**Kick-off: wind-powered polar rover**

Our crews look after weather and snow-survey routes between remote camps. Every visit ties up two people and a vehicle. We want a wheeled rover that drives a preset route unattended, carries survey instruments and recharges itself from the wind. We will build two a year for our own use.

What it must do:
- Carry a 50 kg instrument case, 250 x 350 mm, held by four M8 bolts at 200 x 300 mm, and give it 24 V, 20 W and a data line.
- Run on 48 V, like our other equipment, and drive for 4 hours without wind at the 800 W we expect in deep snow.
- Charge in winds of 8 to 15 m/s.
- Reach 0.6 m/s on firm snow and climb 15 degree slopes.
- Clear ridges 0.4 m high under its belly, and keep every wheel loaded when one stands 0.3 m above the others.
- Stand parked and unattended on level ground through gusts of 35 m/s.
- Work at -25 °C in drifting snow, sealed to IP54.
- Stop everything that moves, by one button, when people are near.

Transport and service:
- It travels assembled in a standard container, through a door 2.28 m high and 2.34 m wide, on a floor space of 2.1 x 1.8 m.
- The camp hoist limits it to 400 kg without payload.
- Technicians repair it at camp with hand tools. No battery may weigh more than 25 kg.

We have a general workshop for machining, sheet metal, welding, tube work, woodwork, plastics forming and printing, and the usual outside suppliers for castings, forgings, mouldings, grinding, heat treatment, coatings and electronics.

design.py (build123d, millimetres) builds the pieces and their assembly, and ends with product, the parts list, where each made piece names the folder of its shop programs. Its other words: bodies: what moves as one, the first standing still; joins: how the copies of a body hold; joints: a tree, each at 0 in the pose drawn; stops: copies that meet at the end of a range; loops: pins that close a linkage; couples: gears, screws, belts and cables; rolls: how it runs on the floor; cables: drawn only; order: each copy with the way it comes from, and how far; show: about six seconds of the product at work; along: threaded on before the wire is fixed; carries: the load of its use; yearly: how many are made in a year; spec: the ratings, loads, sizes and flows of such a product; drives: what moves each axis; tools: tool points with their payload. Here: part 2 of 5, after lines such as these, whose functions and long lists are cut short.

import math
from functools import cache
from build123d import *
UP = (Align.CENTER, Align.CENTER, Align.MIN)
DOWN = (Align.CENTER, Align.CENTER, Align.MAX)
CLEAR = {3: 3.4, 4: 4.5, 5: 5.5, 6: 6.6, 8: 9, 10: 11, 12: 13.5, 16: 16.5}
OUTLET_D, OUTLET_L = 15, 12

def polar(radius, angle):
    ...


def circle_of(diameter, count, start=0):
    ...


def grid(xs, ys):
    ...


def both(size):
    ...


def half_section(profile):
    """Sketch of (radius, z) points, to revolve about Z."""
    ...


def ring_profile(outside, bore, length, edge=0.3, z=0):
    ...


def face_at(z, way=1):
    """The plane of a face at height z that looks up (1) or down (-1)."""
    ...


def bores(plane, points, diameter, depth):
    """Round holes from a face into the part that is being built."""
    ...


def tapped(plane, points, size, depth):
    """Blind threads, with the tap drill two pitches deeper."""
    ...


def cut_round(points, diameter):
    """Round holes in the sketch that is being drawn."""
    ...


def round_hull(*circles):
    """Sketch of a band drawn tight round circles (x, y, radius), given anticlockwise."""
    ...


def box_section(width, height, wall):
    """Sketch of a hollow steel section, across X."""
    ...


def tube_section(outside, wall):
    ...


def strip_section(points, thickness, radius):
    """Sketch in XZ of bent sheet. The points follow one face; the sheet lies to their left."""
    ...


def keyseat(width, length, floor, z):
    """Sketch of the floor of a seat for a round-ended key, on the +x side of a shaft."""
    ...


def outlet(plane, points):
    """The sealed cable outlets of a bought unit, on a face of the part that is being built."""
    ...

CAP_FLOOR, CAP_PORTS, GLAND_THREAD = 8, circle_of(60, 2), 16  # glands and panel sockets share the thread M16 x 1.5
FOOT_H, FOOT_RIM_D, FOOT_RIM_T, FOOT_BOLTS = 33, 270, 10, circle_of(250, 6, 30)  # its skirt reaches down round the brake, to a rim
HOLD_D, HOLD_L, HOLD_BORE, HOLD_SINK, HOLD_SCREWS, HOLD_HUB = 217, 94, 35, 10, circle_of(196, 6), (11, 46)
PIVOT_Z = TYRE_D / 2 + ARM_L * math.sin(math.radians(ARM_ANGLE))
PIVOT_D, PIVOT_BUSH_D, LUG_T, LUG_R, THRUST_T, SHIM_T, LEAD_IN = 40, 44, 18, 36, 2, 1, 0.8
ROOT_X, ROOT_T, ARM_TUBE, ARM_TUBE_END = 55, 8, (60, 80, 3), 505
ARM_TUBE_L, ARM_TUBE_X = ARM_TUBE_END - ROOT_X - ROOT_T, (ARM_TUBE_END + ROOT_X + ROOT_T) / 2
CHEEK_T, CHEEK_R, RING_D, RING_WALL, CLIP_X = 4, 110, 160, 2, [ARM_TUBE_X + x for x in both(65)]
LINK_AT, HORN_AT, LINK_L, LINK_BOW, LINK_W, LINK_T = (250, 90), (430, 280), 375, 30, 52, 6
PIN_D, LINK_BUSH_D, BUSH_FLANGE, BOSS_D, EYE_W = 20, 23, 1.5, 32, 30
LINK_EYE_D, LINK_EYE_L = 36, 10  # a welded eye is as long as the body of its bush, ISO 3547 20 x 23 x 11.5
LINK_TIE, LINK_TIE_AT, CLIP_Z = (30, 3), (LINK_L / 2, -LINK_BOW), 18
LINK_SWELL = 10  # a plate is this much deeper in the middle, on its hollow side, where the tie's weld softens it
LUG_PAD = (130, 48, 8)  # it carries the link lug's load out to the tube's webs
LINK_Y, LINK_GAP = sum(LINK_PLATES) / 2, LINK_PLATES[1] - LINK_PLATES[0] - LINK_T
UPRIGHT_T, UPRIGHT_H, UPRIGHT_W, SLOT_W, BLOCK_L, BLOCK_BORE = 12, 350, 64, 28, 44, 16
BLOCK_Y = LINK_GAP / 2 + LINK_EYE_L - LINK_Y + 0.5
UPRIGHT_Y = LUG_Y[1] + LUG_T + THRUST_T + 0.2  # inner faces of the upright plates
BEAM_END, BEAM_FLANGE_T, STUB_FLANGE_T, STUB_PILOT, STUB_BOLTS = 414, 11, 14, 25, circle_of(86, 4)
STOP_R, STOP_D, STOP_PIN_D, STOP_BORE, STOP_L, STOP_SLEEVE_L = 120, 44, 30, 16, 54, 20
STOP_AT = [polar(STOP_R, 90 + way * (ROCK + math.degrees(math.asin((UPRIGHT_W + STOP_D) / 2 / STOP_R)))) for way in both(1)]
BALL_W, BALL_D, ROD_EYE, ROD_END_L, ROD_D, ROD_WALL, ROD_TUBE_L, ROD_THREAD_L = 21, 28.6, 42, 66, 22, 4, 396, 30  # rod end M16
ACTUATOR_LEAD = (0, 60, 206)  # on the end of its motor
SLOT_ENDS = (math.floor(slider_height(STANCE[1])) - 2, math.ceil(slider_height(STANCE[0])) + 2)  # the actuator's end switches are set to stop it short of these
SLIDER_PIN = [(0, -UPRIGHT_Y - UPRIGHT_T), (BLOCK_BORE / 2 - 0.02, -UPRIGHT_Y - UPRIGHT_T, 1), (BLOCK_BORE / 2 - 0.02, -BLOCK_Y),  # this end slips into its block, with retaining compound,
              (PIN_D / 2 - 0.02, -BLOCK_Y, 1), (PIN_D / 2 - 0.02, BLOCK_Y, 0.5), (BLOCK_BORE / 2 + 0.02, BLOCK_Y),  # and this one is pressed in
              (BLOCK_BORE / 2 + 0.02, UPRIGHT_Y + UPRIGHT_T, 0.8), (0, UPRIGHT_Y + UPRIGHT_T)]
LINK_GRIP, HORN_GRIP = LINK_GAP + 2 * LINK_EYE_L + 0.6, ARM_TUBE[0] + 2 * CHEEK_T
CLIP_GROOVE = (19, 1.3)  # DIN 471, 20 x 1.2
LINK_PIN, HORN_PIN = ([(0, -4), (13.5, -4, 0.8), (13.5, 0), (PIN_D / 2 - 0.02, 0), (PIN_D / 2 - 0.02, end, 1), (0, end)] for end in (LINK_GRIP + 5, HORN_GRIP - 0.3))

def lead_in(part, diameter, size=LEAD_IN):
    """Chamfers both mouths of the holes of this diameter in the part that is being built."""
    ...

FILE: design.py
@cache
def make_link_lug():
    """About the link's pin; it stands on its pad."""
    drop = LINK_AT[1] - ARM_TUBE[1] / 2 - LUG_PAD[2]
    with BuildPart() as lug:
        with BuildSketch():
            add(round_hull((0, 0, 25), (-40, -drop, 10), (40, -drop, 10)))
            with Locations((0, -drop)):
                Rectangle(200, 40, align=(Align.CENTER, Align.MAX), mode=Mode.SUBTRACT)
            cut_round([(0, 0)], BOSS_D + 0.3)
        extrude(amount=ROOT_T)
    return lug.part


@cache
def make_lug_pad():
    with BuildPart() as pad:
        with BuildSketch():
            RectangleRounded(*LUG_PAD[:2], 15)
        extrude(amount=LUG_PAD[2])
    return pad.part


LINK_BOSS_L = LINK_GAP - 2 * BUSH_FLANGE - 1
LINK_BOSS = ring_profile(BOSS_D, PIN_D, LINK_BOSS_L, 0.5)
LINK_EYE = ring_profile(LINK_EYE_D, LINK_BUSH_D, LINK_EYE_L, 0.5)
HORN_BOSS = ring_profile(BOSS_D, PIN_D, (ARM_TUBE[0] - EYE_W - 1) / 2, 0.5)
UPRIGHT_SPACER = ring_profile(ROD_D - 0.4, CLEAR[16], UPRIGHT_Y - BALL_W / 2)  # the bolt through spacers and ball is tightened to 30 N m
STOP_PIN = ring_profile(STOP_PIN_D - 0.2, STOP_BORE, STOP_L, 0.5)


@cache
def make_link_boss():
    with BuildPart() as boss:
        revolve(half_section(LINK_BOSS), Axis.Z)
    return boss.part


@cache
def make_horn_boss():
    with BuildPart() as boss:
        revolve(half_section(HORN_BOSS), Axis.Z)
    return boss.part


@cache
def make_link_plate():
    with BuildPart() as plate:
        with BuildSketch():
            for bow in (LINK_BOW, LINK_BOW - LINK_SWELL):
                SlotArc(Edge.make_three_point_arc((0, 0), (LINK_L / 2, -bow), (LINK_L, 0)), LINK_W)
            cut_round([(0, 0), (LINK_L, 0)], LINK_EYE_D + 0.3)
            cut_round([LINK_TIE_AT], 12)  # vents the tie
        extrude(amount=LINK_T)
    return plate.part


@cache
def make_link_eye():
    with BuildPart() as eye:
        revolve(half_section(LINK_EYE), Axis.Z)
    return eye.part


@cache
def make_link_tie():
    with BuildPart() as tie:
        extrude(tube_section(*LINK_TIE), LINK_GAP)
    return tie.part


@cache
def make_link_pin():
    with BuildPart() as pin:
        revolve(half_section(LINK_PIN), Axis.Z)
        extrude(Plane.XY.offset(LINK_GRIP) * tube_section(PIN_D + 2, (PIN_D + 2 - CLIP_GROOVE[0]) / 2), CLIP_GROOVE[1], mode=Mode.SUBTRACT)
    return pin.part


@cache
def make_horn_pin():
    with BuildPart() as pin:
        revolve(half_section(HORN_PIN), Axis.Z)
        tapped(face_at(HORN_PIN[-1][1]), [(0, 0)], 8, 18)
    return pin.part


@cache
def make_slider_pin():
    with BuildPart() as pin:
        revolve(half_section(SLIDER_PIN), Axis.Z)
    return pin.part


@cache
def make_slider_block():
    """z outward from the links."""
    with BuildPart() as block:
        with BuildSketch():
            RectangleRounded(BLOCK_L, BLOCK_L, 6)
        extrude(amount=UPRIGHT_Y - BLOCK_Y - 0.3)
        with BuildSketch():
            SlotOverall(BLOCK_L - 2, SLOT_W - 0.1, rotation=90)
        extrude(amount=UPRIGHT_Y + UPRIGHT_T - BLOCK_Y)
        chamfer(block.faces().sort_by(Axis.Z)[-1].edges(), LEAD_IN)
        Hole(BLOCK_BORE / 2)
        lead_in(block, BLOCK_BORE, 0.5)
    return block.part


@cache
def make_upright_plate(inner):
    """The inner one is tapped for the balance rod's bolt, so that nothing stands out toward the blades."""
    with BuildPart() as plate:
        with BuildSketch():
            with Locations((0, SLOT_ENDS[1] / 2)):
                SlotCenterToCenter(SLOT_ENDS[1], UPRIGHT_W, rotation=90)
            add(round_hull((0, SLOT_ENDS[1] - 20, UPRIGHT_W / 2 - 1), (0, UPRIGHT_H, 22)))
            with Locations((0, sum(SLOT_ENDS) / 2)):
                SlotOverall(SLOT_ENDS[1] - SLOT_ENDS[0] + BLOCK_L - 2, SLOT_W, rotation=90, mode=Mode.SUBTRACT)
            cut_round([(0, 0)], PIVOT_BUSH_D)
            cut_round([(0, UPRIGHT_H)], 16 if inner else CLEAR[16])
            with Locations((0, 85)):
                SlotOverall(80, 26, rotation=90, mode=Mode.SUBTRACT)
        extrude(amount=UPRIGHT_T)
        lead_in(plate, PIVOT_BUSH_D)
    return plate.part


@cache
def make_upright_spacer():
    with BuildPart() as spacer:
        revolve(half_section(UPRIGHT_SPACER), Axis.Z)
    return spacer.part


@cache
def make_stop_pin():
    with BuildPart() as pin:
        revolve(half_section(STOP_PIN), Axis.Z)
    return pin.part


@cache
def make_actuator_body():
    """The rear pin lies along y at the origin and the rod points to +z; the motor lies beside the tube, at +y."""
    with BuildPart() as body:
        with BuildSketch(Plane.XZ):
            Circle(20)
            Rectangle(40, 36, align=(Align.CENTER, Align.MIN))
            cut_round([(0, 0)], LINK_BUSH_D)
        extrude(amount=EYE_W / 2, both=True)
        extrude(Plane.XY.offset(36) * round_hull((0, 0, 30), (0, 60, 33)), 55)
        with Locations((0, 60, 91)):
            Cylinder(30, 115, align=UP)
        with Locations((0, 0, 91)):
            Cylinder(25, 270, align=UP)
        with Locations((0, 0, 345)):
            Cylinder(27, 20, align=UP)
        bores(face_at(365), [(0, 0)], 30.2, 272)
        outlet(face_at(ACTUATOR_LEAD[2]), [ACTUATOR_LEAD[:2]])
    return body.part


@cache
def make_actuator_rod():
    """About the front pin."""
    with BuildPart() as rod:
        with BuildSketch(Plane.XZ):
            Circle(20)
            Rectangle(32, 30, align=(Align.CENTER, Align.MAX))
            cut_round([(0, 0)], LINK_BUSH_D)
        extrude(amount=EYE_W / 2, both=True)
        with Locations((0, 0, -30)):
            Cylinder(15, 360, align=DOWN)
    return rod.part


@cache
def make_cable_clip():
    """A cushioned clip for two cables; its foot lies on z = 0 and they run along x."""
    with BuildPart() as clip:
        with BuildSketch(Plane.YZ):
            with Locations((-26, 12)):
                SlotOverall(32, 24)
                SlotOverall(28, 20, mode=Mode.SUBTRACT)
            with Locations((-24, 0)):
                Rectangle(32, 2, align=(Align.MIN, Align.MIN))
        extrude(amount=7.5, both=True)
        bores(face_at(2), [(0, 0)], CLEAR[6], 2)
    return clip.part


# ---------------------------------------------------------------- Balance lever (about its pivot, the tube along x)
LEVER_UP, LEVER_TUBE, LEVER_HALF, FORK_T, LEVER_BOSS_D, LEVER_BOSS_L = 264, (40, 40, 4), 470, 5, 30, 48
LEVER_BOSS = ring_profile(LEVER_BOSS_D - 0.2, LINK_BUSH_D, LEVER_BOSS_L, 0.5, -LEVER_BOSS_L / 2)
LEVER_SEAT = -LEVER_BOSS_L / 2 - BUSH_FLANGE
LEVER_PIN = [(0, LEVER_SEAT - 8), (26.5, LEVER_SEAT - 8, 0.5), (26.5, LEVER_SEAT - 1, 1), (15, LEVER_SEAT - 1), (15, LEVER_SEAT), (PIN_D / 2 - 0.02, LEVER_SEAT),
             (PIN_D / 2 - 0.02, 0.3 - LEVER_SEAT, 0.8), (0, 0.3 - LEVER_SEAT)]
FORK_SPACER = ring_profile(20, CLEAR[16], (LEVER_TUBE[1] - BALL_W) / 2)  # the bolt through spacers and ball is tightened to 30 N m


@cache
def make_lever_tube():
    with BuildPart() as tube:
        extrude(box_section(*LEVER_TUBE), LEVER_HALF, both=True)
        Hole(LEVER_BOSS_D / 2)
    return tube.part


@cache
def make_lever_boss():
    with BuildPart() as boss:
        revolve(half_section(LEVER_BOSS), Axis.Z)
    return boss.part


@cache
def make_lever_pin():
    with BuildPart() as pin:
        revolve(half_section(LEVER_PIN), Axis.Z)
        tapped(face_at(0.3 - LEVER_SEAT), [(0, 0)], 8, 18)
    return pin.part


@cache
def make_fork_plate():
    """About the rod end's bolt."""
    with BuildPart() as plate:
        with BuildSketch():
            add(round_hull((0, 0, 21), (-95, 7, 4), (-95, -7, 4)))
            cut_round([(0, 0)], CLEAR[16])
        extrude(amount=FORK_T)
    return plate.part


@cache
def make_fork_spacer():
    with BuildPart() as spacer:
        revolve(half_section(FORK_SPACER), Axis.Z)
    return spacer.part


@cache
def make_balance_rod():
    with BuildPart() as rod:
        extrude(tube_section(ROD_D, ROD_WALL), ROD_TUBE_L)
        for plane in (face_at(0, -1), face_at(ROD_TUBE_L)):
            bores(plane, [(0, 0)], 16, ROD_THREAD_L)
    return rod.part


@cache
def make_rod_end():
    """The ball's bore runs along y, the stud along -z."""
    with BuildPart() as body:
        Cylinder(ROD_EYE / 2, 15, rotation=(90, 0, 0))
        fillet(body.edges().filter_by(GeomType.CIRCLE), 2)
        revolve(half_section([(0, -ROD_END_L), (8, -ROD_END_L, 1), (8, -26), (9, -23), (9.3, -17.5), (0, -17.5)]), Axis.Z)
        Sphere(BALL_D / 2 + 0.03, mode=Mode.SUBTRACT)
    return body.part


@cache
def make_rod_end_ball():
    """The bore runs along z."""
    with BuildPart() as ball:
        Sphere(BALL_D / 2)
        Box(BALL_D + 2, BALL_D + 2, BALL_W, mode=Mode.INTERSECT)
        Hole(8)
    return ball.part


# ---------------------------------------------------------------- Frame (z from the top of its rails)
BEAM, RAIL, END_RAIL, CROSS_RAIL, TOWER_TUBE, DECK_TUBE = (60, 60, 3), (40, 40, 3), (60, 40, 4), (100, 40, 2), (30, 30, 2), (30, 30, 3)  # width, height, wall
FRAME_Z = PIVOT_Z + BEAM[1] / 2
END_X, RAIL_Y, TOWER_X, TOWER_Y, TOWER_H, BEARER_X = 485, 300, 245, 220, 215, 130
HALF_W, HALF_L = RAIL_Y + RAIL[0] / 2, END_X + RAIL[0] / 2
SIDE_RAIL_L, SIDE_RAIL_X, END_RAIL_X, CROSS_RAIL_L = HALF_L - BEAM[0] / 2, (HALF_L + BEAM[0] / 2) / 2, HALF_L - END_RAIL[0] / 2, 2 * RAIL_Y - RAIL[0]
NUT_HOLE, NUT_HEAD_D, NUT_HEAD = 9, 13, 2  # rivet nuts M6 with a seal under the head; a plate is screwed down on their heads, which so set the squeeze of its gasket
FLOOR_SCREW_X, COVER_SCREW_X = ([SIDE_RAIL_X + way * x for x in (77.5, 197.5)] for way in both(1))
HULL_SCREW_X, CROSS_SCREW_OFF, CROSS_SCREW_Y, COVER_SCREW_Y = [SIDE_RAIL_X + x for x in (-172.5, 0, 172.5)], 32, (-160, 0, 160), 110
RAILS = {  # section, length, and the rivet nuts in its top (x, y) and in its face toward +y (x, z)
    "Side rail": (RAIL, SIDE_RAIL_L, tuple((x - SIDE_RAIL_X, 0) for x in FLOOR_SCREW_X + COVER_SCREW_X), tuple((x - SIDE_RAIL_X, 0) for x in HULL_SCREW_X)),
    "End rail": (END_RAIL, CROSS_RAIL_L, tuple(grid(both(COVER_SCREW_Y), [END_X - END_RAIL_X])), ()),
    "Cross rail": (CROSS_RAIL, CROSS_RAIL_L, tuple(grid(CROSS_SCREW_Y, both(CROSS_SCREW_OFF))), ()),
    "Arm tube": (ARM_TUBE, ARM_TUBE_L, (), tuple((x - ARM_TUBE_X, CLIP_Z) for x in CLIP_X)),
}
COLLAR, COLLAR_T, PLUG_HEAD = (100, 34), 3, 5  # the collar carries the hull's gasket round the cross beam
GUSSET_T, GUSSET_H = 3, 100  # two gussets tie the lever post to the nose tube
EYE_T, EYE_Y, EYE_REACH, EYE_HOLE = 10, 265, 35, 22  # eyes for towing, lifting and lashing, for a 16 mm shackle
TURBINE_PLATE_T, NOSE_END, NOSE_T, SHELF_T, SHELF_Z = 8, 600, 10, 5, -8
POST_H, GENERATOR_Z = LEVER_UP + LEVER_SEAT - 8, TOWER_H + TURBINE_PLATE_T + FOOT_H
DECK_Y, DECK_TOP, DECK_X, DECK_W, DECK_EDGE, DECK_T, DECK_R, DECK_SCREW_X = 215, 104, (-910, -520), 520, 30, 3, 4, (-560, -715, -870)
DECK_RAIL_Z, DECK_RAIL_END = DECK_TOP - DECK_T - NUT_HEAD - DECK_TUBE[1] / 2, DECK_X[0] + 10
DECK_L, DECK_HOLES = DECK_X[1] - DECK_X[0], grid([x - sum(DECK_X) / 2 for x in DECK_SCREW_X], both(DECK_Y))
DECK_GRID, DECK_SLOT, DECK_SLOTS = grid((-100, 0, 100), (-150, -50, 50, 150)), (40, 10), grid(both(55), both(DECK_Y - 25))  # for the payload's M8 bolts and straps
STOP_BUTTON_AT, PANEL_SCREWS = (-160, 170), grid((-110, 0, 110), [-22])  # on the deck and in its rear lip, clear of rotor and wheels
DECK_CORE = [side - 2 * (DECK_R + DECK_T + 1) for side in (DECK_L, DECK_W)]
DECK_LIPS = [(0, DECK_L / 2, DECK_Y - 20), (90, DECK_W / 2, DECK_CORE[0] / 2), (180, DECK_L / 2, DECK_CORE[1] / 2),
             (270, DECK_W / 2, DECK_CORE[0] / 2)]  # way, edge, half length
MAST_X, SOCKET_SCREWS = 660, circle_of(76, 4, 45)
SCANNER_X, SCANNER_SCREWS = 740, grid([0], both(22))
CAMERA_AT, CAMERA_SCREWS = (548, 200), circle_of(50, 3)  # the positioning antenna stands on a like shelf at the other side


def mitre(x, angle):
    """Takes off, from the tube that is being built, what lies beyond a cut through x; angle is the way that the cut looks."""
    split(bisect_by=Plane((x, 0, 0), z_dir=(*polar(1, angle), 0)), keep=Keep.BOTTOM)


@cache
def make_cross_beam():
    with BuildPart() as beam:
        extrude(box_section(*BEAM), BEAM_END, both=True)
    return beam.part


@cache
def make_beam_flange():
    with BuildPart() as flange:
        with BuildSketch():
            add(round_hull((0, 0, 60), *[(x, y, 27) for x, y in STOP_AT]))
            cut_round([(0, 0)], STUB_PILOT)
            cut_round(STUB_BOLTS, 10)
            cut_round(STOP_AT, STOP_PIN_D + 0.1)
        extrude(amount=BEAM_FLANGE_T)
        chamfer(flange.faces().sort_by(Axis.Z)[-1].edges().filter_by(GeomType.CIRCLE).filter_by(lambda edge: abs(2 * edge.radius - STUB_PILOT) < 0.01), 0.5)
    return flange.part


@cache
def make_beam_collar():
    """From the middle of the rails' underside, with its height along y."""
    with BuildPart() as collar:
        with BuildSketch():
            Rectangle(*COLLAR, align=(Align.CENTER, Align.MAX))
            with Locations((0, RAIL[1] - BEAM[1] / 2)):
                RectangleRounded(*BEAM[:2], 2 * BEAM[2], mode=Mode.SUBTRACT)
        extrude(amount=COLLAR_T)
    return collar.part


@cache
def make_post_gusset():
    """It laps the sides of lever post and nose tube; from the foot of the post's front face."""
    with BuildPart() as gusset:
        with BuildSketch():
            Polygon((-28, 0), (0, 0), (0, -30), (85, -30), (85, -10), (-10, GUSSET_H), (-28, GUSSET_H), align=None)
        extrude(amount=GUSSET_T)
    return gusset.part


@cache
def make_tow_eye():
    """From the web of an end rail."""
    with BuildPart() as eye:
        with BuildSketch():
            add(round_hull((EYE_REACH, 0, 23), (0, 0, 16)))
            Rectangle(40, 60, align=(Align.MAX, Align.CENTER), mode=Mode.SUBTRACT)
            cut_round([(EYE_REACH, 0)], EYE_HOLE)
        extrude(amount=EYE_T)
    return eye.part


def nut_seats(section, top, side):
    """The places of a rail's rivet nuts, each with z out of the wall."""
    return [Pos(x, y, section[1] / 2) for x, y in top], [Location(Plane((x, section[0] / 2, z), (1, 0, 0), (0, 1, 0))) for x, z in side]


@cache
def make_rail(section, length, top, side):
    """A length of box section about its middle, drilled for rivet nuts. The holes lie alike from both ends, so that it serves either hand."""
    with BuildPart() as rail:
        extrude(box_section(*section), length / 2, both=True)
        for seats in nut_seats(section, top, side):
            for seat in seats:
                bores(seat, [(0, 0)], NUT_HOLE, section[2])
    return rail.part


@cache
def make_tube(section, length):
    """A square-cut length of box section, from the origin along x."""
    with BuildPart() as tube:
        extrude(box_section(*section), length)
    return tube.part


TOWER_POST_L, TOWER_SIDE_L = TOWER_H - TOWER_TUBE[1], 2 * TOWER_X + TOWER_TUBE[0]
TOWER_CROSS_L, NOSE_L = 2 * TOWER_Y - TOWER_TUBE[0], NOSE_END - HALF_L


@cache
def make_deck_post():
    with BuildPart() as post:
        extrude(box_section(*DECK_TUBE), DECK_TOP + 10)
        mitre(DECK_RAIL_Z, -45)
    return post.part


@cache
def make_deck_rail():
    """From its free end along x."""
    with BuildPart() as rail:
        extrude(box_section(*DECK_TUBE), -END_X - DECK_RAIL_END + 30)
        mitre(-END_X - DECK_RAIL_END, -45)
        bores(Plane((-DECK_RAIL_END, DECK_TUBE[0] / 2, 0), (1, 0, 0), (0, 1, 0)), grid(DECK_SCREW_X, [0]), NUT_HOLE, DECK_TUBE[2])
    return rail.part


@cache
def make_turbine_plate():
    with BuildPart() as plate:
        with BuildSketch():
            Circle(FOOT_RIM_D / 2 + 5)
            cut_round([(0, 0)], HOLD_D + 10)
            cut_round(FOOT_BOLTS, 8)
        extrude(amount=TURBINE_PLATE_T)
    return plate.part


@cache
def make_nose_plate():
    """About the mast."""
    with BuildPart() as plate:
        with BuildSketch():
            add(round_hull((0, 0, 56), (-130, 20, 10), (-130, -20, 10)))
            add(round_hull((0, 0, 54), (100, -25, 10), (100, 25, 10)))
            cut_round([(0, 0)], 22)
            cut_round(SOCKET_SCREWS, 8)
            cut_round([(SCANNER_X - MAST_X + x, y) for x, y in SCANNER_SCREWS], CLEAR[6])
        extrude(amount=NOSE_T)
    return plate.part


@cache
def make_camera_shelf():
    """About the camera's pan axis."""
    with BuildPart() as shelf:
        with BuildSketch():
            Circle(40)
            Rectangle(CAMERA_AT[0] - HALF_L, 80, align=(Align.MAX, Align.CENTER))
            cut_round(CAMERA_SCREWS, CLEAR[4])
        extrude(amount=SHELF_T)
    return shelf.part


def deck_openings():
    with BuildSketch() as openings:
        for points, diameter in ((DECK_HOLES, CLEAR[6]), (DECK_GRID, CLEAR[8]), ([STOP_BUTTON_AT], 22.3)):
            with Locations(*points):
                Circle(diameter / 2)
        with Locations(*DECK_SLOTS):
            SlotOverall(*DECK_SLOT)
    return openings.sketch


@cache
def make_deck():
    """About the middle of its top face."""
    with BuildPart() as deck:
        Box(*DECK_CORE, DECK_T, align=DOWN)
        for angle, half, reach in DECK_LIPS:
            extrude(Rot(0, 0, angle) * strip_section([(half, -DECK_EDGE), (half, 0), (0, 0)], DECK_T, DECK_R), reach, both=True)
        extrude(deck_openings(), -DECK_T, mode=Mode.SUBTRACT)
        bores(Plane((-DECK_L / 2, 0, 0), (0, -1, 0), (-1, 0, 0)), PANEL_SCREWS, CLEAR[6], DECK_T)
    return deck.part


# ---------------------------------------------------------------- Hull, covers and batteries (z from the top of the rails)
SKIN, SIDE_T, SKIN_R, HULL_END, HULL_FLOOR, HULL_SLOPE = 3, 2, 4, 490, -244, 125
HULL_W = HALF_W - SIDE_T  # the hull butts under the rails, flush with them; a strap on each side laps the joint, and goes on sideways
SEAL_T, END_SEAL, HULL_LIP, LIP_Z = 3, (20, 2 * HALF_W, 6), 28, -RAIL[1] - 4  # foam gaskets as cut: 3 is squeezed to 2, and 6 to 4
STRAP_Z, STRAP_LOBE, STRAP_ROW, STRAP_PLAY = (-4, -76), (160, -104), -60, 3  # top and bottom, the lobe under the beam, the lower screws, play round beam and collar
WELL_X, WELL_Y, WELL_H, SKID_T, SKID_LIP = 253, 300, 108, 4, 24
WELL_MOUTH = HULL_FLOOR - WELL_H - SKIN
SKID_SCREWS = grid((-160, 0, 160), both(WELL_Y + 13)) + grid(both(WELL_X + 13), both(75) + both(225))
SKID_END, SKID_R, RAMP, RAMP_L = WELL_X + SKID_LIP + 4, 6, 52, (30, 145)  # the skid plate has a lip behind, and in front a ramp up to the belly
SKID_RAMPS = [polar(length, RAMP) for length in RAMP_L]
SKID = [(-SKID_END - SKID_RAMPS[0][0], SKID_RAMPS[0][1]), (-SKID_END, 0), (SKID_END, 0), (SKID_END + SKID_RAMPS[1][0], SKID_RAMPS[1][1])]
BELLY_END = [(HULL_END - HULL_SLOPE, HULL_FLOOR), (HULL_END, HULL_FLOOR + HULL_SLOPE), (HULL_END, LIP_Z), (HULL_END - HULL_LIP, LIP_Z)]
BELLY = [(-x, z) for x, z in BELLY_END[::-1]] + BELLY_END
WELL_WALL = [(-WELL_X, 0), (-WELL_X, -WELL_Y), (WELL_X, -WELL_Y), (WELL_X, 0)]
FOAM_T, CUSHION_T, MAT_T, BATTERY, BATTERY_Z, PAD_H = 20, 25, 2, (230, 554, 200), -334, 240  # the cushion presses the batteries up against two posts
BATTERY_POST_Y, BATTERY_POST_L = 215, -BEAM[1] - BATTERY_Z - BATTERY[2] - PLUG_HEAD
DOCK, DOCK_X, DOCK_PLATE, DOCK_SCREWS = (36, 90, 54), 50, (136, 96, 4), grid([0], both(35))  # each battery plugs itself in as it is lifted
DOCK_TONGUE, DOCK_MOUTH, DOCK_LEAD_Z, DOCK_LEADS = (23, 73, 13), (34, 84, 14), 28, {"minus": -33, "signal": -11, "link": 11, "plus": 33}
HULL_PORT_Z, HULL_PORTS = -92, {"actuator": -225, "rear motor": -185, "rear signal": -145, "front signal": 145, "front motor": 185}
REAR_GLAND_Z, REAR_GLANDS = -82, {"shore": -100, "to switch": -20, "from switch": 20, "payload": 100, "stop": STOP_BUTTON_AT[1]}
COVER_IN, COVER_OUT, FLOOR_HALF = TOWER_X + 22, END_X + 14, TOWER_X - 19
FLOOR_SCREWS = grid([way * x for way in both(1) for x in FLOOR_SCREW_X], both(RAIL_Y)) + grid(both(TOWER_X - CROSS_SCREW_OFF), CROSS_SCREW_Y)
COVER_SCREWS = grid(COVER_SCREW_X, both(RAIL_Y)) + grid([END_X], both(COVER_SCREW_Y)) + grid([TOWER_X + CROSS_SCREW_OFF], CROSS_SCREW_Y)
HULL_NUTS = [(way * x, STRAP_ROW) for way in both(1) for x in HULL_SCREW_X] + [(0, STRAP_LOBE[1] + 13)]
HULL_SCREWS = [(way * x, -RAIL[1] / 2) for way in both(1) for x in HULL_SCREW_X] + HULL_NUTS
LEVER_NOTCH, DECK_NOTCHES = [(0, LEVER_TUBE[0])], [(y, DECK_TUBE[0]) for y in both(DECK_Y)]
DRIVER_X, DRIVER_Y, DRIVER, SMALL_DRIVER = 382, 130, (120, 150, 45), (110, 70, 30)
CHARGER, CHARGER_AT, RESISTOR, RESISTOR_AT = (160, 60, 165), (80, -262), (150, 60, 120), (110, 245)
CHARGER_LEAD_Y, CHARGER_LEADS = 9, {"battery": 54, "bus": 78, "mat": 102, "resistor": 126, "generator": 150}  # on its rear face
CONTACTOR, CONTACTORS_AT, PRECHARGE, PRECHARGE_AT = (90, 60, 50), grid([-130], (135, 60)), (70, 28, 20), (-130, 0)
RELAY, RELAY_AT = (70, 28, 25), (-130, -32)
CONVERTER, CONVERTER_AT, FUSE, FUSE_AT, FUSE_LID = (100, 160, 40), (-120, -130), (150, 70, 30), (-112, 238), (108, 48)  # the lid stands up through the floor
PANEL, PANEL_DROP, SWITCH, SWITCH_Z, SWITCH_KNOB = (250, 100), 10, (70, 70, 40), -70, 44  # the switch panel hangs under the deck
PANEL_PORTS = {name: (-REAR_GLANDS[name], SWITCH_Z) for name in ("shore", "payload")}
CHARGER_FEET, FLOOR_GLANDS = grid((-35, 65), [10]), grid((-50, -95, -140), [CHARGER_AT[1] + CHARGER_LEAD_Y])
CASE_X, CASE, CASE_T, CASE_R, CASE_FLOOR, CASE_RIM, MOUNT_H = 60, (220, 320, 97), 2, 3, 4, 5, 20
CASE_FEET = grid(both(100), both(184))
CASE_WALL = [(-CASE[0] / 2, 0), (-CASE[0] / 2, -CASE[1] / 2), (CASE[0] / 2, -CASE[1] / 2), (CASE[0] / 2, 0)]
CASE_PORT_Y, CASE_PORT_Z, LID_SCREWS, LINER_T = (22, 58, 94, 130), both(16), grid(both(120), both(60)) + grid((-90, 0, 90), both(170)), 10
CASE_HOLES = grid([way * y for way in both(1) for y in CASE_PORT_Y], CASE_PORT_Z)  # the last takes a vent
CASE_PORTS = dict(zip(("payload", "rotor", "contactor 1", "drives", "contactor 2", "stop", "batteries", "supply",
                       "positioning", "scanner", "satellite", "radio", "wind", "weather", "camera"), CASE_HOLES))
GASKET_T, LID_SPACER = 2.5, (8, CLEAR[4], 2)  # the lid squeezes its gasket down to the spacers
COVER_GLAND_X, COVER_GLANDS = 308, dict(zip(("payload", "contactor 1", "drives", "contactor 2", "stop", "batteries", "supply"), range(-5, -246, -40)))
TRAY, PILLAR_H, PILLAR_AT = (192, 292, 2.5), 15, grid(both(55), both(140))  # the units stand on a tray inside the foam, on nylon pillars
BOARD, BOARD_AT, STANDOFF_H = (180, 86, 1.6), (-5, -102), 10
BOARD_HOLES = grid(both(85), both(38)) + [(-27, 12), (48, -5), (-18, -38), (36, -38)]
PLUG_AT = {"supply": (-82, -9), "mat": (-67, 24), "heater": (-51, 24), "stop 1": (-35, 24), "stop 2": (-20, 24), "brakes": (23, 24), "rotor": (39, 24),
           "contactor 1": (54, 24), "contactor 2": (72, 24), "computers": (-36, -35), "thermistors": (-7, -37), "bus": (46, -37), "wind": (66, -37)}
AUTOPILOT, AUTOPILOT_AT, MODEM, MODEM_AT = (100, 150, 48), (-43, 58), (60, 100, 30), (45, 83)
IMU, IMU_AT, HEATER, HEATER_AT, RADIO, RADIO_AT = (44, 50, 24), (33, 5), (90, 26, 20), (-45, -42), (62, 34, 20), (45, -39)

COLLAR_D, COLLAR_BORE, COLLAR_H, FIN_H = 16, 11, 6, 8
FUSE_WAYS = ("rear minus", "rear plus", "left rear", "to contactor", "from contactor", "right rear", "to switch", "from switch", "actuators",
             "shore", "converter", "charger", "spare", "front minus", "front plus", "second spare", "left front", "right front")
SOCKETS = {
    "Fuse box": dict(zip(FUSE_WAYS, grid(range(-60, 61, 24), (-22, 0, 22)))),
    "Main switch": {"to switch": (20, 0), "from switch": (-20, 0)},
    "Contactor": {"in": (-30, -16), "out": (0, -16), "coil": (30, 16), "link": (0, 16)},
    "Precharge resistor": {"in": (-10, 0), "out": (10, 0)},
    "Precharge relay": {"in": (-22, 0), "out": (0, 0), "coil": (22, 0)},
    "Converter": {"in": (-25, -55), "out": (25, 30)},
    "Wheel driver": {"motor": (0, -50), "signal": (0, -17), "supply": (0, 17), "bus 1": (-32, 55), "bus 2": (32, 55)},
    "Actuator driver": {"supply": (-36, 0), "right bus": (-12, 0), "left bus": (12, 0), "right": (36, -18), "left": (36, 18)},
    "Dump resistor": {"in": (-45, 0)},
    "Autopilot": {"inertial unit": (-28, -60), "supply": (0, -60), "bus": (28, -60), "payload": (28, -36), "scanner": (28, -12), "positioning": (28, 12),
                  "camera": (28, 36), "weather": (28, 60), "modem": (0, 60), "radio": (-28, -20)},
    "Satellite modem": {"antenna": (0, -13), "data": (-10, 22)},
    "Radio modem": {"antenna": (10, 0), "data": (-10, 0)},
    "Inertial unit": {"data": (0, 0)},
    "Box heater": {"in": (-20, 0)},
}


def feet(size, at=(0, 0)):
    """The four fixing threads under a bought unit; a narrow one has two."""
    xs, ys = (both(side / 2 - 10) if side > 62 or side == max(size[:2]) else [0] for side in size[:2])
    return [(at[0] + x, at[1] + y) for x, y in grid(xs, ys)]


UNDER_FLOOR = [*[("Contactor", CONTACTOR, at) for at in CONTACTORS_AT], ("Precharge resistor", PRECHARGE, PRECHARGE_AT), ("Precharge relay", RELAY, RELAY_AT),
               ("Fuse box", FUSE, FUSE_AT), ("Converter", CONVERTER, CONVERTER_AT)]
ON_TRAY = [("Autopilot", AUTOPILOT, AUTOPILOT_AT), ("Satellite modem", MODEM, MODEM_AT), ("Radio modem", RADIO, RADIO_AT), ("Inertial unit", IMU, IMU_AT),
           ("Box heater", HEATER, HEATER_AT)]
FLOOR_UNIT_SCREWS = ([(CHARGER_AT[0] + x, CHARGER_AT[1] + y) for x, y in CHARGER_FEET] + feet(RESISTOR, RESISTOR_AT),  # units above, then units below
                     [foot for _, size, at in UNDER_FLOOR for foot in feet(size, at)])
TRAY_SCREWS = [foot for _, size, at in ON_TRAY for foot in feet(size, at)]
STANDOFF_AT = [(BOARD_AT[0] + x, BOARD_AT[1] + y) for x, y in BOARD_HOLES]

@cache
def make_hull_belly():
    with BuildPart() as belly:
        extrude(strip_section(BELLY, SKIN, SKIN_R), HULL_W, both=True)
        with BuildSketch(face_at(HULL_FLOOR)):
            RectangleRounded(*WELL_INSIDE, SKIN_R)
        extrude(amount=SKIN, mode=Mode.SUBTRACT)
        bores(Plane.YZ.offset(SKIN - HULL_END), grid(REAR_GLANDS.values(), [REAR_GLAND_Z]), GLAND_THREAD + 0.3, SKIN)
    return belly.part


@cache
def make_hull_side():
    with BuildPart() as side:
        with BuildSketch() as outline:
            Polygon(*BELLY[1:-1], align=None)
            fillet(outline.vertices().filter_by_position(Axis.Y, HULL_FLOOR, LIP_Z - 1), SKIN_R + SKIN)
            with Locations((0, -RAIL[1] - COLLAR[1] - STRAP_PLAY)):
                RectangleRounded(COLLAR[0] + 2 * STRAP_PLAY, 2 * COLLAR[1], STRAP_PLAY, align=(Align.CENTER, Align.MIN), mode=Mode.SUBTRACT)
            cut_round(HULL_NUTS, NUT_HOLE)
            cut_round(grid(HULL_PORTS.values(), [HULL_PORT_Z]), GLAND_THREAD + 0.3)
        extrude(amount=SIDE_T)
    return side.part


@cache
def make_hull_strap(thickness, hole, play):
    """The strap over the joint of hull and side rails, or its gasket."""
    top, bottom = STRAP_Z
    with BuildPart() as strap:
        with BuildSketch():
            for width, low in ((2 * HULL_END, bottom), STRAP_LOBE):
                with Locations((0, top)):
                    RectangleRounded(width, top - low, 6, align=(Align.CENTER, Align.MAX))
            with Locations((0, -BEAM[1] - play)):
                RectangleRounded(BEAM[0] + 2 * play, 2 * BEAM[1], 2 * BEAM[2] + play, align=(Align.CENTER, Align.MIN), mode=Mode.SUBTRACT)
            cut_round(HULL_SCREWS, hole)
        extrude(amount=thickness)
    return strap.part


@cache
def make_well_wall():
    with BuildPart() as wall:
        extrude(strip_section(WELL_WALL, SKIN, SKIN_R), WELL_H / 2, both=True)
    return wall.part


@cache
def make_well_plate(thickness, hole):
    """The flange round the battery well, or its gasket."""
    with BuildPart() as plate:
        with BuildSketch():
            RectangleRounded(2 * (WELL_X + SKID_LIP), 2 * (WELL_Y + SKID_LIP), 25)
            RectangleRounded(*WELL_INSIDE, SKIN_R, mode=Mode.SUBTRACT)
            cut_round(SKID_SCREWS, hole)
        extrude(amount=thickness)
    return plate.part


@cache
def make_skid_plate():
    """It closes the well and carries the batteries."""
    with BuildPart() as plate:
        extrude(strip_section(SKID, SKID_T, SKID_R), WELL_Y + SKID_LIP, both=True)
        bores(face_at(SKID_T), SKID_SCREWS, CLEAR[6], SKID_T)
    return plate.part


@cache
def make_dock_plate():
    with BuildPart() as plate:
        with BuildSketch():
            RectangleRounded(*DOCK_PLATE[:2], 8)
            cut_round([(way * DOCK_X + x, y) for way in both(1) for x, y in DOCK_SCREWS], CLEAR[6])
        extrude(amount=DOCK_PLATE[2])
    return plate.part


@cache
def make_switch_panel():
    """Seen from behind the rover, from the middle of the deck's top edge."""
    with BuildPart() as panel:
        with BuildSketch():
            with Locations((0, -PANEL_DROP)):
                RectangleRounded(*PANEL, 8, align=(Align.CENTER, Align.MAX))
            cut_round(PANEL_SCREWS, CLEAR[6])
            cut_round(PANEL_PORTS.values(), GLAND_THREAD + 0.3)
            cut_round([(0, SWITCH_Z)], SWITCH_KNOB + 1)
            cut_round(feet(SWITCH, (0, SWITCH_Z)), CLEAR[4])
        extrude(amount=SKIN)
    return panel.part


@cache
def make_pad(length, width, thickness, holes=(), hole=0, windows=(), window=()):
    """A foam liner or strip."""
    with BuildPart() as pad:
        with BuildSketch():
            RectangleRounded(length, width, 4)
            if holes:
                cut_round(holes, hole)
            if windows:
                with Locations(*windows):
                    RectangleRounded(*window, 6, mode=Mode.SUBTRACT)
        extrude(amount=thickness)
    return pad.part


WELL_INSIDE = (2 * (WELL_X - SKIN), 2 * (WELL_Y - SKIN))
PADS = {
    "End gasket": END_SEAL,
    "Battery floor pad": (2 * BATTERY[0], BATTERY[1], CUSHION_T),
    "Battery end pad": (WELL_INSIDE[1] - 2 * SKIN_R, PAD_H, FOAM_T),
    "Battery side pad": (WELL_INSIDE[0] - 2 * FOAM_T, PAD_H, FOAM_T),
    "Battery lid pad": (2 * BATTERY[0], BATTERY[1], FOAM_T, tuple(grid([0], both(BATTERY_POST_Y) + both(BATTERY[1] / 2))), 44,
                        tuple(grid(both(DOCK_X), [0])), (DOCK[0] + 10, DOCK[1] + 30)),
    "Box side liner": (CASE[0] - 2 * CASE_T - 2 * LINER_T, CASE[2], LINER_T),
    "Box back liner": (CASE[1] - 2 * CASE_T - 2 * CASE_R, CASE[2], LINER_T),
    "Box front liner": (CASE[1] - 2 * CASE_T - 2 * CASE_R, CASE[2], LINER_T, tuple(CASE_HOLES), 24),
    "Box lid liner": (CASE[0] - 25, CASE[1] - 25, LINER_T),
    "Box floor liner": (CASE[0] - 2 * CASE_T - 2 * LINER_T, CASE[1] - 2 * CASE_T - 2 * LINER_T, LINER_T, tuple(PILLAR_AT), 10),
}


def cover_outline(notches, hole):
    with BuildSketch() as outline:
        with Locations((COVER_IN, 0)):
            RectangleRounded(COVER_OUT - COVER_IN, 2 * HALF_W, 6, align=(Align.MIN, Align.CENTER))
        for y, size in notches:
            with Locations((END_X - size / 2 - 2, y)):
                RectangleRounded(size + 10, size + 16, 3, align=(Align.MIN, Align.CENTER), mode=Mode.SUBTRACT)
        cut_round(COVER_SCREWS, hole)
    return outline.sketch


@cache
def make_cover(front):
    """A cover over one end of the hull, drawn at +x. It is the heat plate of the drivers under it."""
    with BuildPart() as cover:
        with BuildSketch():
            add(cover_outline(LEVER_NOTCH if front else DECK_NOTCHES, CLEAR[6]))
            cut_round([p for y in both(DRIVER_Y) for p in feet(DRIVER, (DRIVER_X, y))], CLEAR[4])
            if front:
                cut_round(grid([COVER_GLAND_X], COVER_GLANDS.values()), GLAND_THREAD + 0.3)
            else:
                cut_round(feet(SMALL_DRIVER, (DRIVER_X, 0)), CLEAR[4])
        extrude(amount=SKIN)
    return cover.part


@cache
def make_cover_gasket():
    inner, outer = TOWER_X + CROSS_RAIL[0] / 2, HALF_L - END_RAIL[0]
    with BuildPart() as gasket:
        with BuildSketch():
            add(cover_outline(LEVER_NOTCH + DECK_NOTCHES, NUT_HEAD_D))
            with Locations(((inner + outer) / 2, 0)):
                RectangleRounded(outer - inner, CROSS_RAIL_L, 4, mode=Mode.SUBTRACT)
        extrude(amount=SEAL_T)
    return gasket.part


@cache
def make_floor_plate():
    with BuildPart() as plate:
        with BuildSketch():
            RectangleRounded(2 * FLOOR_HALF, 2 * HALF_W, 6)
            cut_round(FLOOR_SCREWS + [(CASE_X + x, y) for x, y in CASE_FEET], CLEAR[6])
            cut_round(FLOOR_UNIT_SCREWS[0] + FLOOR_UNIT_SCREWS[1], CLEAR[4])
            cut_round(FLOOR_GLANDS, GLAND_THREAD + 0.3)
            with Locations(FUSE_AT):
                RectangleRounded(FUSE_LID[0] + 1, FUSE_LID[1] + 1, 5, mode=Mode.SUBTRACT)
        extrude(amount=SKIN)
    return plate.part


@cache
def make_floor_gasket():
    with BuildPart() as gasket:
        with BuildSketch():
            RectangleRounded(2 * FLOOR_HALF, 2 * HALF_W, 6)
            RectangleRounded(2 * TOWER_X - CROSS_RAIL[0], CROSS_RAIL_L, 4, mode=Mode.SUBTRACT)
            cut_round(FLOOR_SCREWS, NUT_HEAD_D)
        extrude(amount=SEAL_T)
    return gasket.part


@cache
def make_box_floor():
    with BuildPart() as floor:
        with BuildSketch():
            RectangleRounded(CASE[0] + 10, CASE[1] + 10, 8)
            for x in both(CASE_FEET[-1][0]):
                with Locations((x, 0)):
                    SlotCenterToCenter(2 * CASE_FEET[-1][1], 24, rotation=90)
            cut_round(CASE_FEET, CLEAR[6])
            cut_round(PILLAR_AT, CLEAR[4])
        extrude(amount=CASE_FLOOR)
    return floor.part


@cache
def make_box_tray():
    with BuildPart() as tray:
        with BuildSketch():
            RectangleRounded(*TRAY[:2], 4)
            cut_round(TRAY_SCREWS + PILLAR_AT, CLEAR[4])
            cut_round(STANDOFF_AT, CLEAR[3])
        extrude(amount=TRAY[2])
    return tray.part


@cache
def make_box_wall():
    """Half of the control box's wall, with its height along y."""
    with BuildPart() as wall:
        extrude(strip_section(CASE_WALL, CASE_T, CASE_R), CASE[2] / 2, both=True)
        bores(Plane.YZ.offset(CASE[0] / 2), grid(CASE_PORT_Z, [-y for y in CASE_PORT_Y]), GLAND_THREAD + 0.3, CASE_T)
    return wall.part


def lid_outline(opening, hole):
    with BuildSketch() as outline:
        RectangleRounded(CASE[0] + 34, CASE[1] + 34, 12)
        if opening:
            RectangleRounded(CASE[0] - 2 * CASE_T, CASE[1] - 2 * CASE_T, CASE_R, mode=Mode.SUBTRACT)
        cut_round(LID_SCREWS, hole)
    return outline.sketch


@cache
def make_box_rim():
    with BuildPart() as rim:
        extrude(lid_outline(True, 4), CASE_RIM)
    return rim.part


@cache
def make_box_gasket():
    with BuildPart() as gasket:
        extrude(lid_outline(True, LID_SPACER[0]), GASKET_T)
    return gasket.part


@cache
def make_box_lid():
    with BuildPart() as lid:
        extrude(lid_outline(False, CLEAR[4]), SKIN)
    return lid.part


@cache
def make_management_board():
    with BuildPart() as board:
        with BuildSketch():
            Rectangle(*BOARD[:2])
            cut_round(BOARD_HOLES, 3.2)
        extrude(amount=BOARD[2])
    return board.part


@cache
def make_unit(name, size, fins=0):
    """A bought electrical unit that stands on z = 0, with its sockets and cooling fins on top, and four threads or two in its base."""
    with BuildPart() as unit:
        with BuildSketch():
            RectangleRounded(*size[:2], 4)
        extrude(amount=size[2])
        if fins:
            with Locations((0, 0, size[2])), GridLocations(size[0] / (fins + 1), 0, fins, 1):
                Box(size[0] / (fins + 1) / 2, size[1], FIN_H, align=DOWN, mode=Mode.SUBTRACT)
        with Locations(face_at(size[2] + COLLAR_H)), Locations(*SOCKETS[name].values()):
            Cylinder(COLLAR_D / 2, COLLAR_H + FIN_H, align=DOWN)
            Cylinder(COLLAR_BORE / 2, COLLAR_H, align=DOWN, mode=Mode.SUBTRACT)
            Box(2, COLLAR_D, COLLAR_H - 2, align=(Align.CENTER, Align.MIN, Align.MAX), mode=Mode.SUBTRACT)
        bores(face_at(0, -1), feet(size), 4, 10)
    return unit.part


@cache
def make_fuse_box():
    """A panel fuse box: terminals on one side of the panel, the fuses under a lid on the other."""
    with BuildPart() as box:
        add(make_unit("Fuse box", FUSE))
        with BuildSketch():
            RectangleRounded(*FUSE_LID, 6)
        extrude(amount=-32)
        chamfer(box.faces().sort_by(Axis.Z)[0].edges(), 2)
    return box.part


@cache
def make_main_switch():
    with BuildPart() as switch:
        add(make_unit("Main switch", SWITCH))
        Cylinder(SWITCH_KNOB / 2, 14, align=DOWN)
        with BuildSketch():
            SlotOverall(SWITCH_KNOB - 2, 12)
        extrude(amount=-32)
    return switch.part


@cache
def make_charge_controller():
    with BuildPart() as unit:
        Box(*CHARGER, align=UP)
        with Locations((0, -CHARGER[1] / 2, CHARGER[2] / 2)), GridLocations(14, 0, 11, 1):
            Box(9, 36, CHARGER[2], mode=Mode.SUBTRACT)
        bores(face_at(10), CHARGER_FEET, 4, 10)
        outlet(Plane((-CHARGER[0] / 2, 0, 0), (0, -1, 0), (-1, 0, 0)), grid([-CHARGER_LEAD_Y], CHARGER_LEADS.values()))
    return unit.part


@cache
def make_battery():
    """The front one; its contacts lie sunk in a mouth on top."""
    with BuildPart() as pack:
        Box(*BATTERY, align=UP)
        fillet(pack.edges().filter_by(Axis.Z), 8)
        with Locations((DOCK_X - BATTERY[0] / 2, 0, BATTERY[2])):
            Box(*DOCK_MOUTH, align=UP)
            Box(*DOCK_TONGUE[:2], DOCK_MOUTH[2], align=UP, mode=Mode.SUBTRACT)
        chamfer(pack.faces().sort_by(Axis.Z)[-1].inner_wires()[0].edges(), 3)
    return pack.part


@cache
def make_battery_dock():
    """z from its mounting face toward the battery. The tongue floats by 3 each way, and its signal contacts close last."""
    with BuildPart() as dock:
        Box(*DOCK, align=UP)
        fillet(dock.edges().filter_by(Axis.Z), 4)
        with Locations((0, 0, DOCK[2])):
            Box(*DOCK_TONGUE, align=UP)
        chamfer(dock.faces().sort_by(Axis.Z)[-1].edges(), 3)
        outlet(Plane.YZ.offset(DOCK[0] / 2), grid(DOCK_LEADS.values(), [DOCK_LEAD_Z]))
        bores(face_at(0, -1), DOCK_SCREWS, 6, 14)
    return dock.part


@cache
def make_heater_mat():
    with BuildPart() as mat:
        Box(2 * BATTERY[0], BATTERY[1], MAT_T, align=UP)
    return mat.part


@cache
def make_rubber_mount():
    with BuildPart() as mount:
        Cylinder(12.5, MOUNT_H, align=UP)
        Cylinder(3, 18, align=DOWN)
        bores(face_at(MOUNT_H), [(0, 0)], 6, 8)
    return mount.part


@cache
def make_stop_button():
    """Mushroom button for a 22 mm panel hole, with its contacts sealed in the stem."""
    with BuildPart() as button:
        revolve(half_section([(0, -47), (10.5, -47), (10.5, -13), (11, -13), (11, 0), (14.75, 0), (14.75, 11), (9, 11), (9, 20), (20, 20), (20, 39, 6), (0, 39)]),
                Axis.Z)
    return button.part


# ---------------------------------------------------------------- Mast and sensors (z from the top of the nose plate)
MAST_D, MAST_WALL, MAST_SEAT, MAST_TOP, SOCKET_R, SOCKET_H, SOCKET_FLANGE, SOCKET_SET = 30, 3, 30, 1195, 23, 130, 10, (60, 112)
MAST_HOLE, MAST_HOLE_Z, ANTENNA_OFF, ANTENNA_Z, WHIP_L = 13, 815, 38, (885, 1650), 118
CLAMP, CLAMP_SLIT, CLAMP_SCREWS, CLAMP_Z, SENSOR_BOX = (98, 38, 15), 3, grid(both(41), [0]), (940, 1135, 1170), (92, 40, 156)
WIND_ARM, WIND_Z, WIND_TURN, WIND_SENSOR = (170, 20, 12), 1030, 105, (56, 71)  # the wind sensor stands on an arm behind mast and antenna
WIND_COLLAR, WIND_PINCH, WIND_SLIT, WIND_SCREWS, WIND_HOLE_Z = 44, 26, 90, circle_of(40, 3), 1000
CAMERA_BASE, CAMERA_UP, CAMERA_BAR, SENSOR_LEAD_Z = 80, 152, (40, 200, 34), 22
MAST_SOCKET = [(11, 0), (49.5, 0, 0.5), (49.5, SOCKET_FLANGE, 1), (SOCKET_R + 3, SOCKET_FLANGE), (SOCKET_R, SOCKET_FLANGE + 6), (SOCKET_R, SOCKET_H, 1),
               (MAST_D / 2 + 0.15, SOCKET_H, 0.8), (MAST_D / 2 + 0.15, MAST_SEAT), (11, MAST_SEAT)]


@cache
def make_mast_socket():
    with BuildPart() as socket:
        revolve(half_section(MAST_SOCKET), Axis.Z)
        bores(face_at(SOCKET_FLANGE), SOCKET_SCREWS, CLEAR[8], SOCKET_FLANGE)
        bores(Plane.YZ.offset(SOCKET_R), grid([0], SOCKET_SET), 8, 12)
    return socket.part


@cache
def make_mast():
    with BuildPart() as mast:
        extrude(tube_section(MAST_D, MAST_WALL), MAST_TOP - MAST_SEAT)
        for way, z in ((1, MAST_HOLE_Z), (-1, WIND_HOLE_Z)):  # the cables' ways out
            bores(Plane((way * MAST_D / 2, 0, z - MAST_SEAT), z_dir=(way, 0, 0)), [(0, 0)], MAST_HOLE, 8)
    return mast.part


@cache
def make_mast_grommet():
    """z from the mast's outside."""
    with BuildPart() as grommet:
        revolve(half_section([(4.8, -5), (7.5, -5, 0.7), (7.5, -3.5), (MAST_HOLE / 2 + 0.2, -3.5), (MAST_HOLE / 2 + 0.2, 0), (9, 0), (9, 2, 0.8), (4.8, 2)]), Axis.Z)
    return grommet.part


@cache
def make_mast_clamp():
    """Two slit collars in one block, for the mast and the antenna."""
    with BuildPart() as clamp:
        with BuildSketch():
            RectangleRounded(*CLAMP[:2], 3)
            cut_round(grid(both(ANTENNA_OFF / 2), [0]), MAST_D + 0.1)
            with Locations(*CLAMP_SCREWS):
                Rectangle(MAST_D, CLAMP_SLIT, mode=Mode.SUBTRACT)
        extrude(amount=CLAMP[2])
        bores(Plane((0, CLAMP[1] / 2, CLAMP[2] / 2), (1, 0, 0), (0, 1, 0)), CLAMP_SCREWS, CLEAR[5], CLAMP[1])
    return clamp.part


@cache
def make_wind_arm():
    """About the mast. A screw across its slit pinches the collar."""
    reach, width, thickness = WIND_ARM
    with BuildPart() as arm:
        with BuildSketch() as outline:
            Circle(WIND_COLLAR / 2)
            Rectangle(reach, width, align=(Align.MIN, Align.CENTER))
            with Locations((reach, 0)):
                Circle(WIND_SENSOR[0] / 2)
            fillet(outline.vertices().filter_by_position(Axis.X, reach / 2, reach), 10)
            SlotCenterPoint((WIND_SLIT / 2, 0), (WIND_SLIT, 0), CLAMP_SLIT, mode=Mode.SUBTRACT)
            cut_round([(0, 0)], MAST_D + 0.1)
            cut_round([(reach, 0)], OUTLET_D + 3)
            cut_round([(reach + x, y) for x, y in WIND_SCREWS], CLEAR[4])
        extrude(amount=thickness)
        bores(Plane((WIND_PINCH, width / 2, thickness / 2), (1, 0, 0), (0, 1, 0)), [(0, 0)], CLEAR[5], width)
    return arm.part


@cache
def make_wind_sensor():
    """The wind passes between its body and its cap."""
    diameter, height = WIND_SENSOR
    with BuildPart() as sensor:
        Cylinder(diameter / 2, height, align=UP)
        fillet(sensor.edges().sort_by(Axis.Z)[-1], 5)
        with BuildSketch(Plane.XY.offset(height - 24)):
            Circle(diameter / 2)
            cut_round(circle_of(diameter - 8, 6), 3)
        extrude(amount=10, mode=Mode.SUBTRACT)
        bores(face_at(10), WIND_SCREWS, 4, 10)
        outlet(face_at(0, -1), [(0, 0)])
    return sensor.part


@cache
def make_antenna():
    with BuildPart() as antenna:
        Cylinder(MAST_D / 2, ANTENNA_Z[1] - ANTENNA_Z[0], align=UP)
        fillet(antenna.edges().sort_by(Axis.Z)[-1], 8)
    return antenna.part


@cache
def make_whip_antenna():
    with BuildPart() as whip:
        revolve(half_section([(0, -30), (MAST_D / 2 - MAST_WALL - 0.05, -30, 1), (MAST_D / 2 - MAST_WALL - 0.05, 0), (MAST_D / 2, 0), (MAST_D / 2, 8), (9, 20),
                              (7, WHIP_L, 2), (0, WHIP_L)]), Axis.Z)
    return whip.part


@cache
def make_sensor_box():
    """Its back lies on z = 0, its height along y."""
    with BuildPart() as box:
        Box(SENSOR_BOX[0], SENSOR_BOX[2], SENSOR_BOX[1], align=UP)
        fillet(box.edges().filter_by(Axis.Z), 6)
        chamfer(box.faces().sort_by(Axis.Z)[-1].edges(), 2)
        bores(face_at(0, -1), CLAMP_SCREWS, 5, 14)
    return box.part


@cache
def make_laser_scanner():
    with BuildPart() as scanner:
        Box(60, 60, 45, align=UP)
        fillet(scanner.edges().filter_by(Axis.Z), 6)
        with Locations((0, 0, 45)):
            Cone(28, 24, 38, align=UP)
        bores(face_at(0, -1), SCANNER_SCREWS, 6, 12)
        outlet(Plane((-30, 0, SENSOR_LEAD_Z), (0, -1, 0), (-1, 0, 0)), [(16, 0)])
    return scanner.part


@cache
def make_camera_base():
    with BuildPart() as base:
        Cylinder(35, CAMERA_BASE, align=UP)
        chamfer(base.edges().sort_by(Axis.Z)[-1], 3)
        bores(face_at(CAMERA_BASE), [(0, 0)], 30.1, 25)
        bores(face_at(10), CAMERA_SCREWS, 4, 10)
        outlet(Plane((-35, 0, SENSOR_LEAD_Z), z_dir=(-1, 0, 0)), [(0, 0)])
    return base.part


@cache
def make_positioning_antenna():
    with BuildPart() as antenna:
        Cylinder(38, 44, align=UP)
        fillet(antenna.edges().sort_by(Axis.Z)[-1], 13)
        bores(face_at(10), CAMERA_SCREWS, 4, 10)
        outlet(Plane((-38, 0, SENSOR_LEAD_Z), z_dir=(-1, 0, 0)), [(0, 0)])
    return antenna.part


@cache
def make_camera_yoke():
    with BuildPart() as yoke:
        revolve(half_section([(0, CAMERA_BASE - 25), (15, CAMERA_BASE - 25), (15, CAMERA_BASE + 0.5), (31, CAMERA_BASE + 0.5), (31, CAMERA_BASE + 14, 3),
                              (0, CAMERA_BASE + 14)]), Axis.Z)
        extrude(Plane.XZ * round_hull((0, CAMERA_UP, 19), (0, CAMERA_BASE + 24, 18)), 18, both=True)
        bores(Plane.XZ.offset(18), [(0, CAMERA_UP)], 16.1, 36)
    return yoke.part


@cache
def make_camera_head():
    """Two camera pods on one tilt shaft."""
    with BuildPart() as head:
        Box(*CAMERA_BAR)
        fillet(head.edges().filter_by(Axis.Y), 6)
        Box(CAMERA_BAR[0], 37, CAMERA_BAR[2], mode=Mode.SUBTRACT)
        Cylinder(8, 40, rotation=(90, 0, 0))
        with Locations(Plane.YZ.offset(CAMERA_BAR[0] / 2)), Locations(*grid(both(75), [0])):
            Cylinder(10, 8, align=UP)
    return head.part


# ---------------------------------------------------------------- Standard parts
ACROSS_FLATS = {5: 8, 6: 10, 8: 13, 16: 24, 20: 30}
PORT_BACK, PORT_NOSE, PLUG_TAIL, ELBOW_Z, ELBOW_TAIL = -8, 13, 55, 30, 42  # of the round connectors, from the panel's face; the last from the plug's axis
NOSE_D = {"Power": 17, "Signal": 17, "Coax": 16}  # M17 and type N


def socket_recess(size, top, depth):
    with BuildSketch(Plane.XY.offset(top - depth)) as recess:
        RegularPolygon(size / 2, 6, major_radius=False)
    return recess.sketch


@cache
def make_cap_screw(d, length):
    head, key = {3: (5.5, 2.5), 4: (7, 3), 5: (8.5, 4), 6: (10, 5), 8: (13, 6), 10: (16, 8)}[d]
    with BuildPart() as screw:
        revolve(half_section([(0, -length), (d / 2, -length, 0.4), (d / 2, 0), (head / 2, 0), (head / 2, d, d / 12), (0, d)]), Axis.Z)
        extrude(socket_recess(key, d, 0.55 * d), d, mode=Mode.SUBTRACT)
    return screw.part


@cache
def make_button_screw(d, length):
    head, key, high = {3: (5.7, 2), 4: (7.6, 2.5), 6: (10.5, 4)}[d] + (0.55 * d,)
    with BuildPart() as screw:
        revolve(half_section([(0, -length), (d / 2, -length, 0.4), (d / 2, 0), (head / 2, 0), (head / 2, 0.15 * high), (0.42 * head, 0.6 * high), (0.65 * key, high),
                              (0, high)]), Axis.Z)
        extrude(socket_recess(key, high, 0.6 * high), d, mode=Mode.SUBTRACT)
    return screw.part


@cache
def make_set_screw(d, length):
    with BuildPart() as screw:
        revolve(half_section([(0, -length), (d / 2, -length, 0.6), (d / 2, 0), (0, 0)]), Axis.Z)
        extrude(socket_recess(d / 2, 0, 3), d, mode=Mode.SUBTRACT)
    return screw.part


@cache
def make_hex_bolt(d, length):
    with BuildPart() as bolt:
        extrude(socket_recess(ACROSS_FLATS[d], 0, 0), 10)
        Cylinder(d / 2, length, align=DOWN)
    return bolt.part


@cache
def make_lock_nut(d):
    body, whole = {5: (4.7, 6.2), 6: (5.2, 7), 8: (6.8, 9.2), 16: (14.8, 19.6), 20: (18, 24)}[d]
    with BuildPart() as nut:
        extrude(socket_recess(ACROSS_FLATS[d], 0, 0), body)
        Cylinder(0.47 * ACROSS_FLATS[d], whole, align=UP)
        Hole(d / 2)
    return nut.part


@cache
def make_hexagon(flats, height, bore):
    """A thin nut or a standoff."""
    with BuildPart() as nut:
        extrude(socket_recess(flats, 0, 0), height)
        Hole(bore / 2)
    return nut.part


@cache
def make_ring(outside, bore, length):
    """A washer, a plain bush or a ring of a ball bearing."""
    with BuildPart() as ring:
        extrude(tube_section(outside, (outside - bore) / 2), length)
    return ring.part


@cache
def make_bearing_ring(outside, bore, width, outer):
    """The outer ring of a sealed ball bearing with its raceway, or the inner ring with the balls."""
    middle, ball = (outside + bore) / 4, 0.28 * (outside - bore) / 2
    land = middle + ball / 2
    with BuildPart() as ring:
        revolve(half_section([(land + 0.05, 0), (outside / 2, 0, 0.3), (outside / 2, width, 0.3), (land + 0.05, width)] if outer else
                             [(bore / 2, 0, 0.3), (middle - ball / 2, 0), (middle - ball / 2, width), (bore / 2, width, 0.3)]), Axis.Z)
        with Locations((0, 0, width / 2)):
            Torus(middle, ball + 0.02 * outer, mode=Mode.SUBTRACT if outer else Mode.ADD)
    return ring.part


@cache
def make_flanged_bush(length, bore=PIN_D, outside=LINK_BUSH_D, flange=30):
    """z from under its flange, which is as thick as its wall."""
    wall = (outside - bore) / 2
    with BuildPart() as bush:
        revolve(half_section([(bore / 2, -wall, 0.5), (flange / 2, -wall), (flange / 2, 0), (outside / 2, 0), (outside / 2, length, 0.4), (bore / 2, length, 0.4)]), Axis.Z)
    return bush.part


@cache
def make_rivet_nut():
    """Closed at its far end; z from the face of the wall."""
    with BuildPart() as nut:
        revolve(half_section([(0, -17), (NUT_HOLE / 2, -17, 0.6), (NUT_HOLE / 2, 0), (NUT_HEAD_D / 2, 0), (NUT_HEAD_D / 2, NUT_HEAD), (3.6, NUT_HEAD), (3.6, -4),
                              (3, -4), (3, -14), (0, -14)]), Axis.Z)
    return nut.part


@cache
def make_tube_plug(side, _, wall):
    """z from the tube's end."""
    with BuildPart() as plug:
        for inset, z, height in ((0, 0, PLUG_HEAD), (wall + 1.2, -13, 13), *[(wall, -3 * k, 0.9) for k in range(1, 5)]):
            with BuildSketch(Plane.XY.offset(z)):
                RectangleRounded(side - 2 * inset, side - 2 * inset, 2 * wall - inset)
            extrude(amount=height)
        fillet(plug.faces().sort_by(Axis.Z)[-1].edges(), 2)
        Box(side - 2 * wall - 5.6, side - 2 * wall - 5.6, 13, align=DOWN, mode=Mode.SUBTRACT)
    return plug.part


@cache
def make_circlip(shaft, groove, back, lug):
    """DIN 471; back and lug are its radial widths."""
    r, shift = groove[0] / 2, 0.03 * shaft
    with BuildPart() as clip:
        with BuildSketch():
            with Locations((shift, 0)):
                Circle(r + back - shift)
            with Locations((-r - lug / 2, 0)):
                RectangleRounded(lug, 0.58 * shaft, 1.5)
                Rectangle(2 * lug, 0.18 * shaft, mode=Mode.SUBTRACT)
            cut_round([(0, 0)], groove[0])
        extrude(amount=groove[1] - 0.1)
    return clip.part


@cache
def make_key(width, length, height):
    with BuildPart() as key:
        extrude(keyseat(width, length, 0, 0), height)
    return key.part


@cache
def make_gland():
    with BuildPart() as gland:
        revolve(half_section([(0, -8), (GLAND_THREAD / 2, -8), (GLAND_THREAD / 2, 0), (7.6, 0), (7.6, 5.5), (10.6, 5.5), (10.6, 25, 3), (0, 25)]), Axis.Z)
        extrude(socket_recess(19, 0, 0), 3.5)
        Hole(5)
    return gland.part
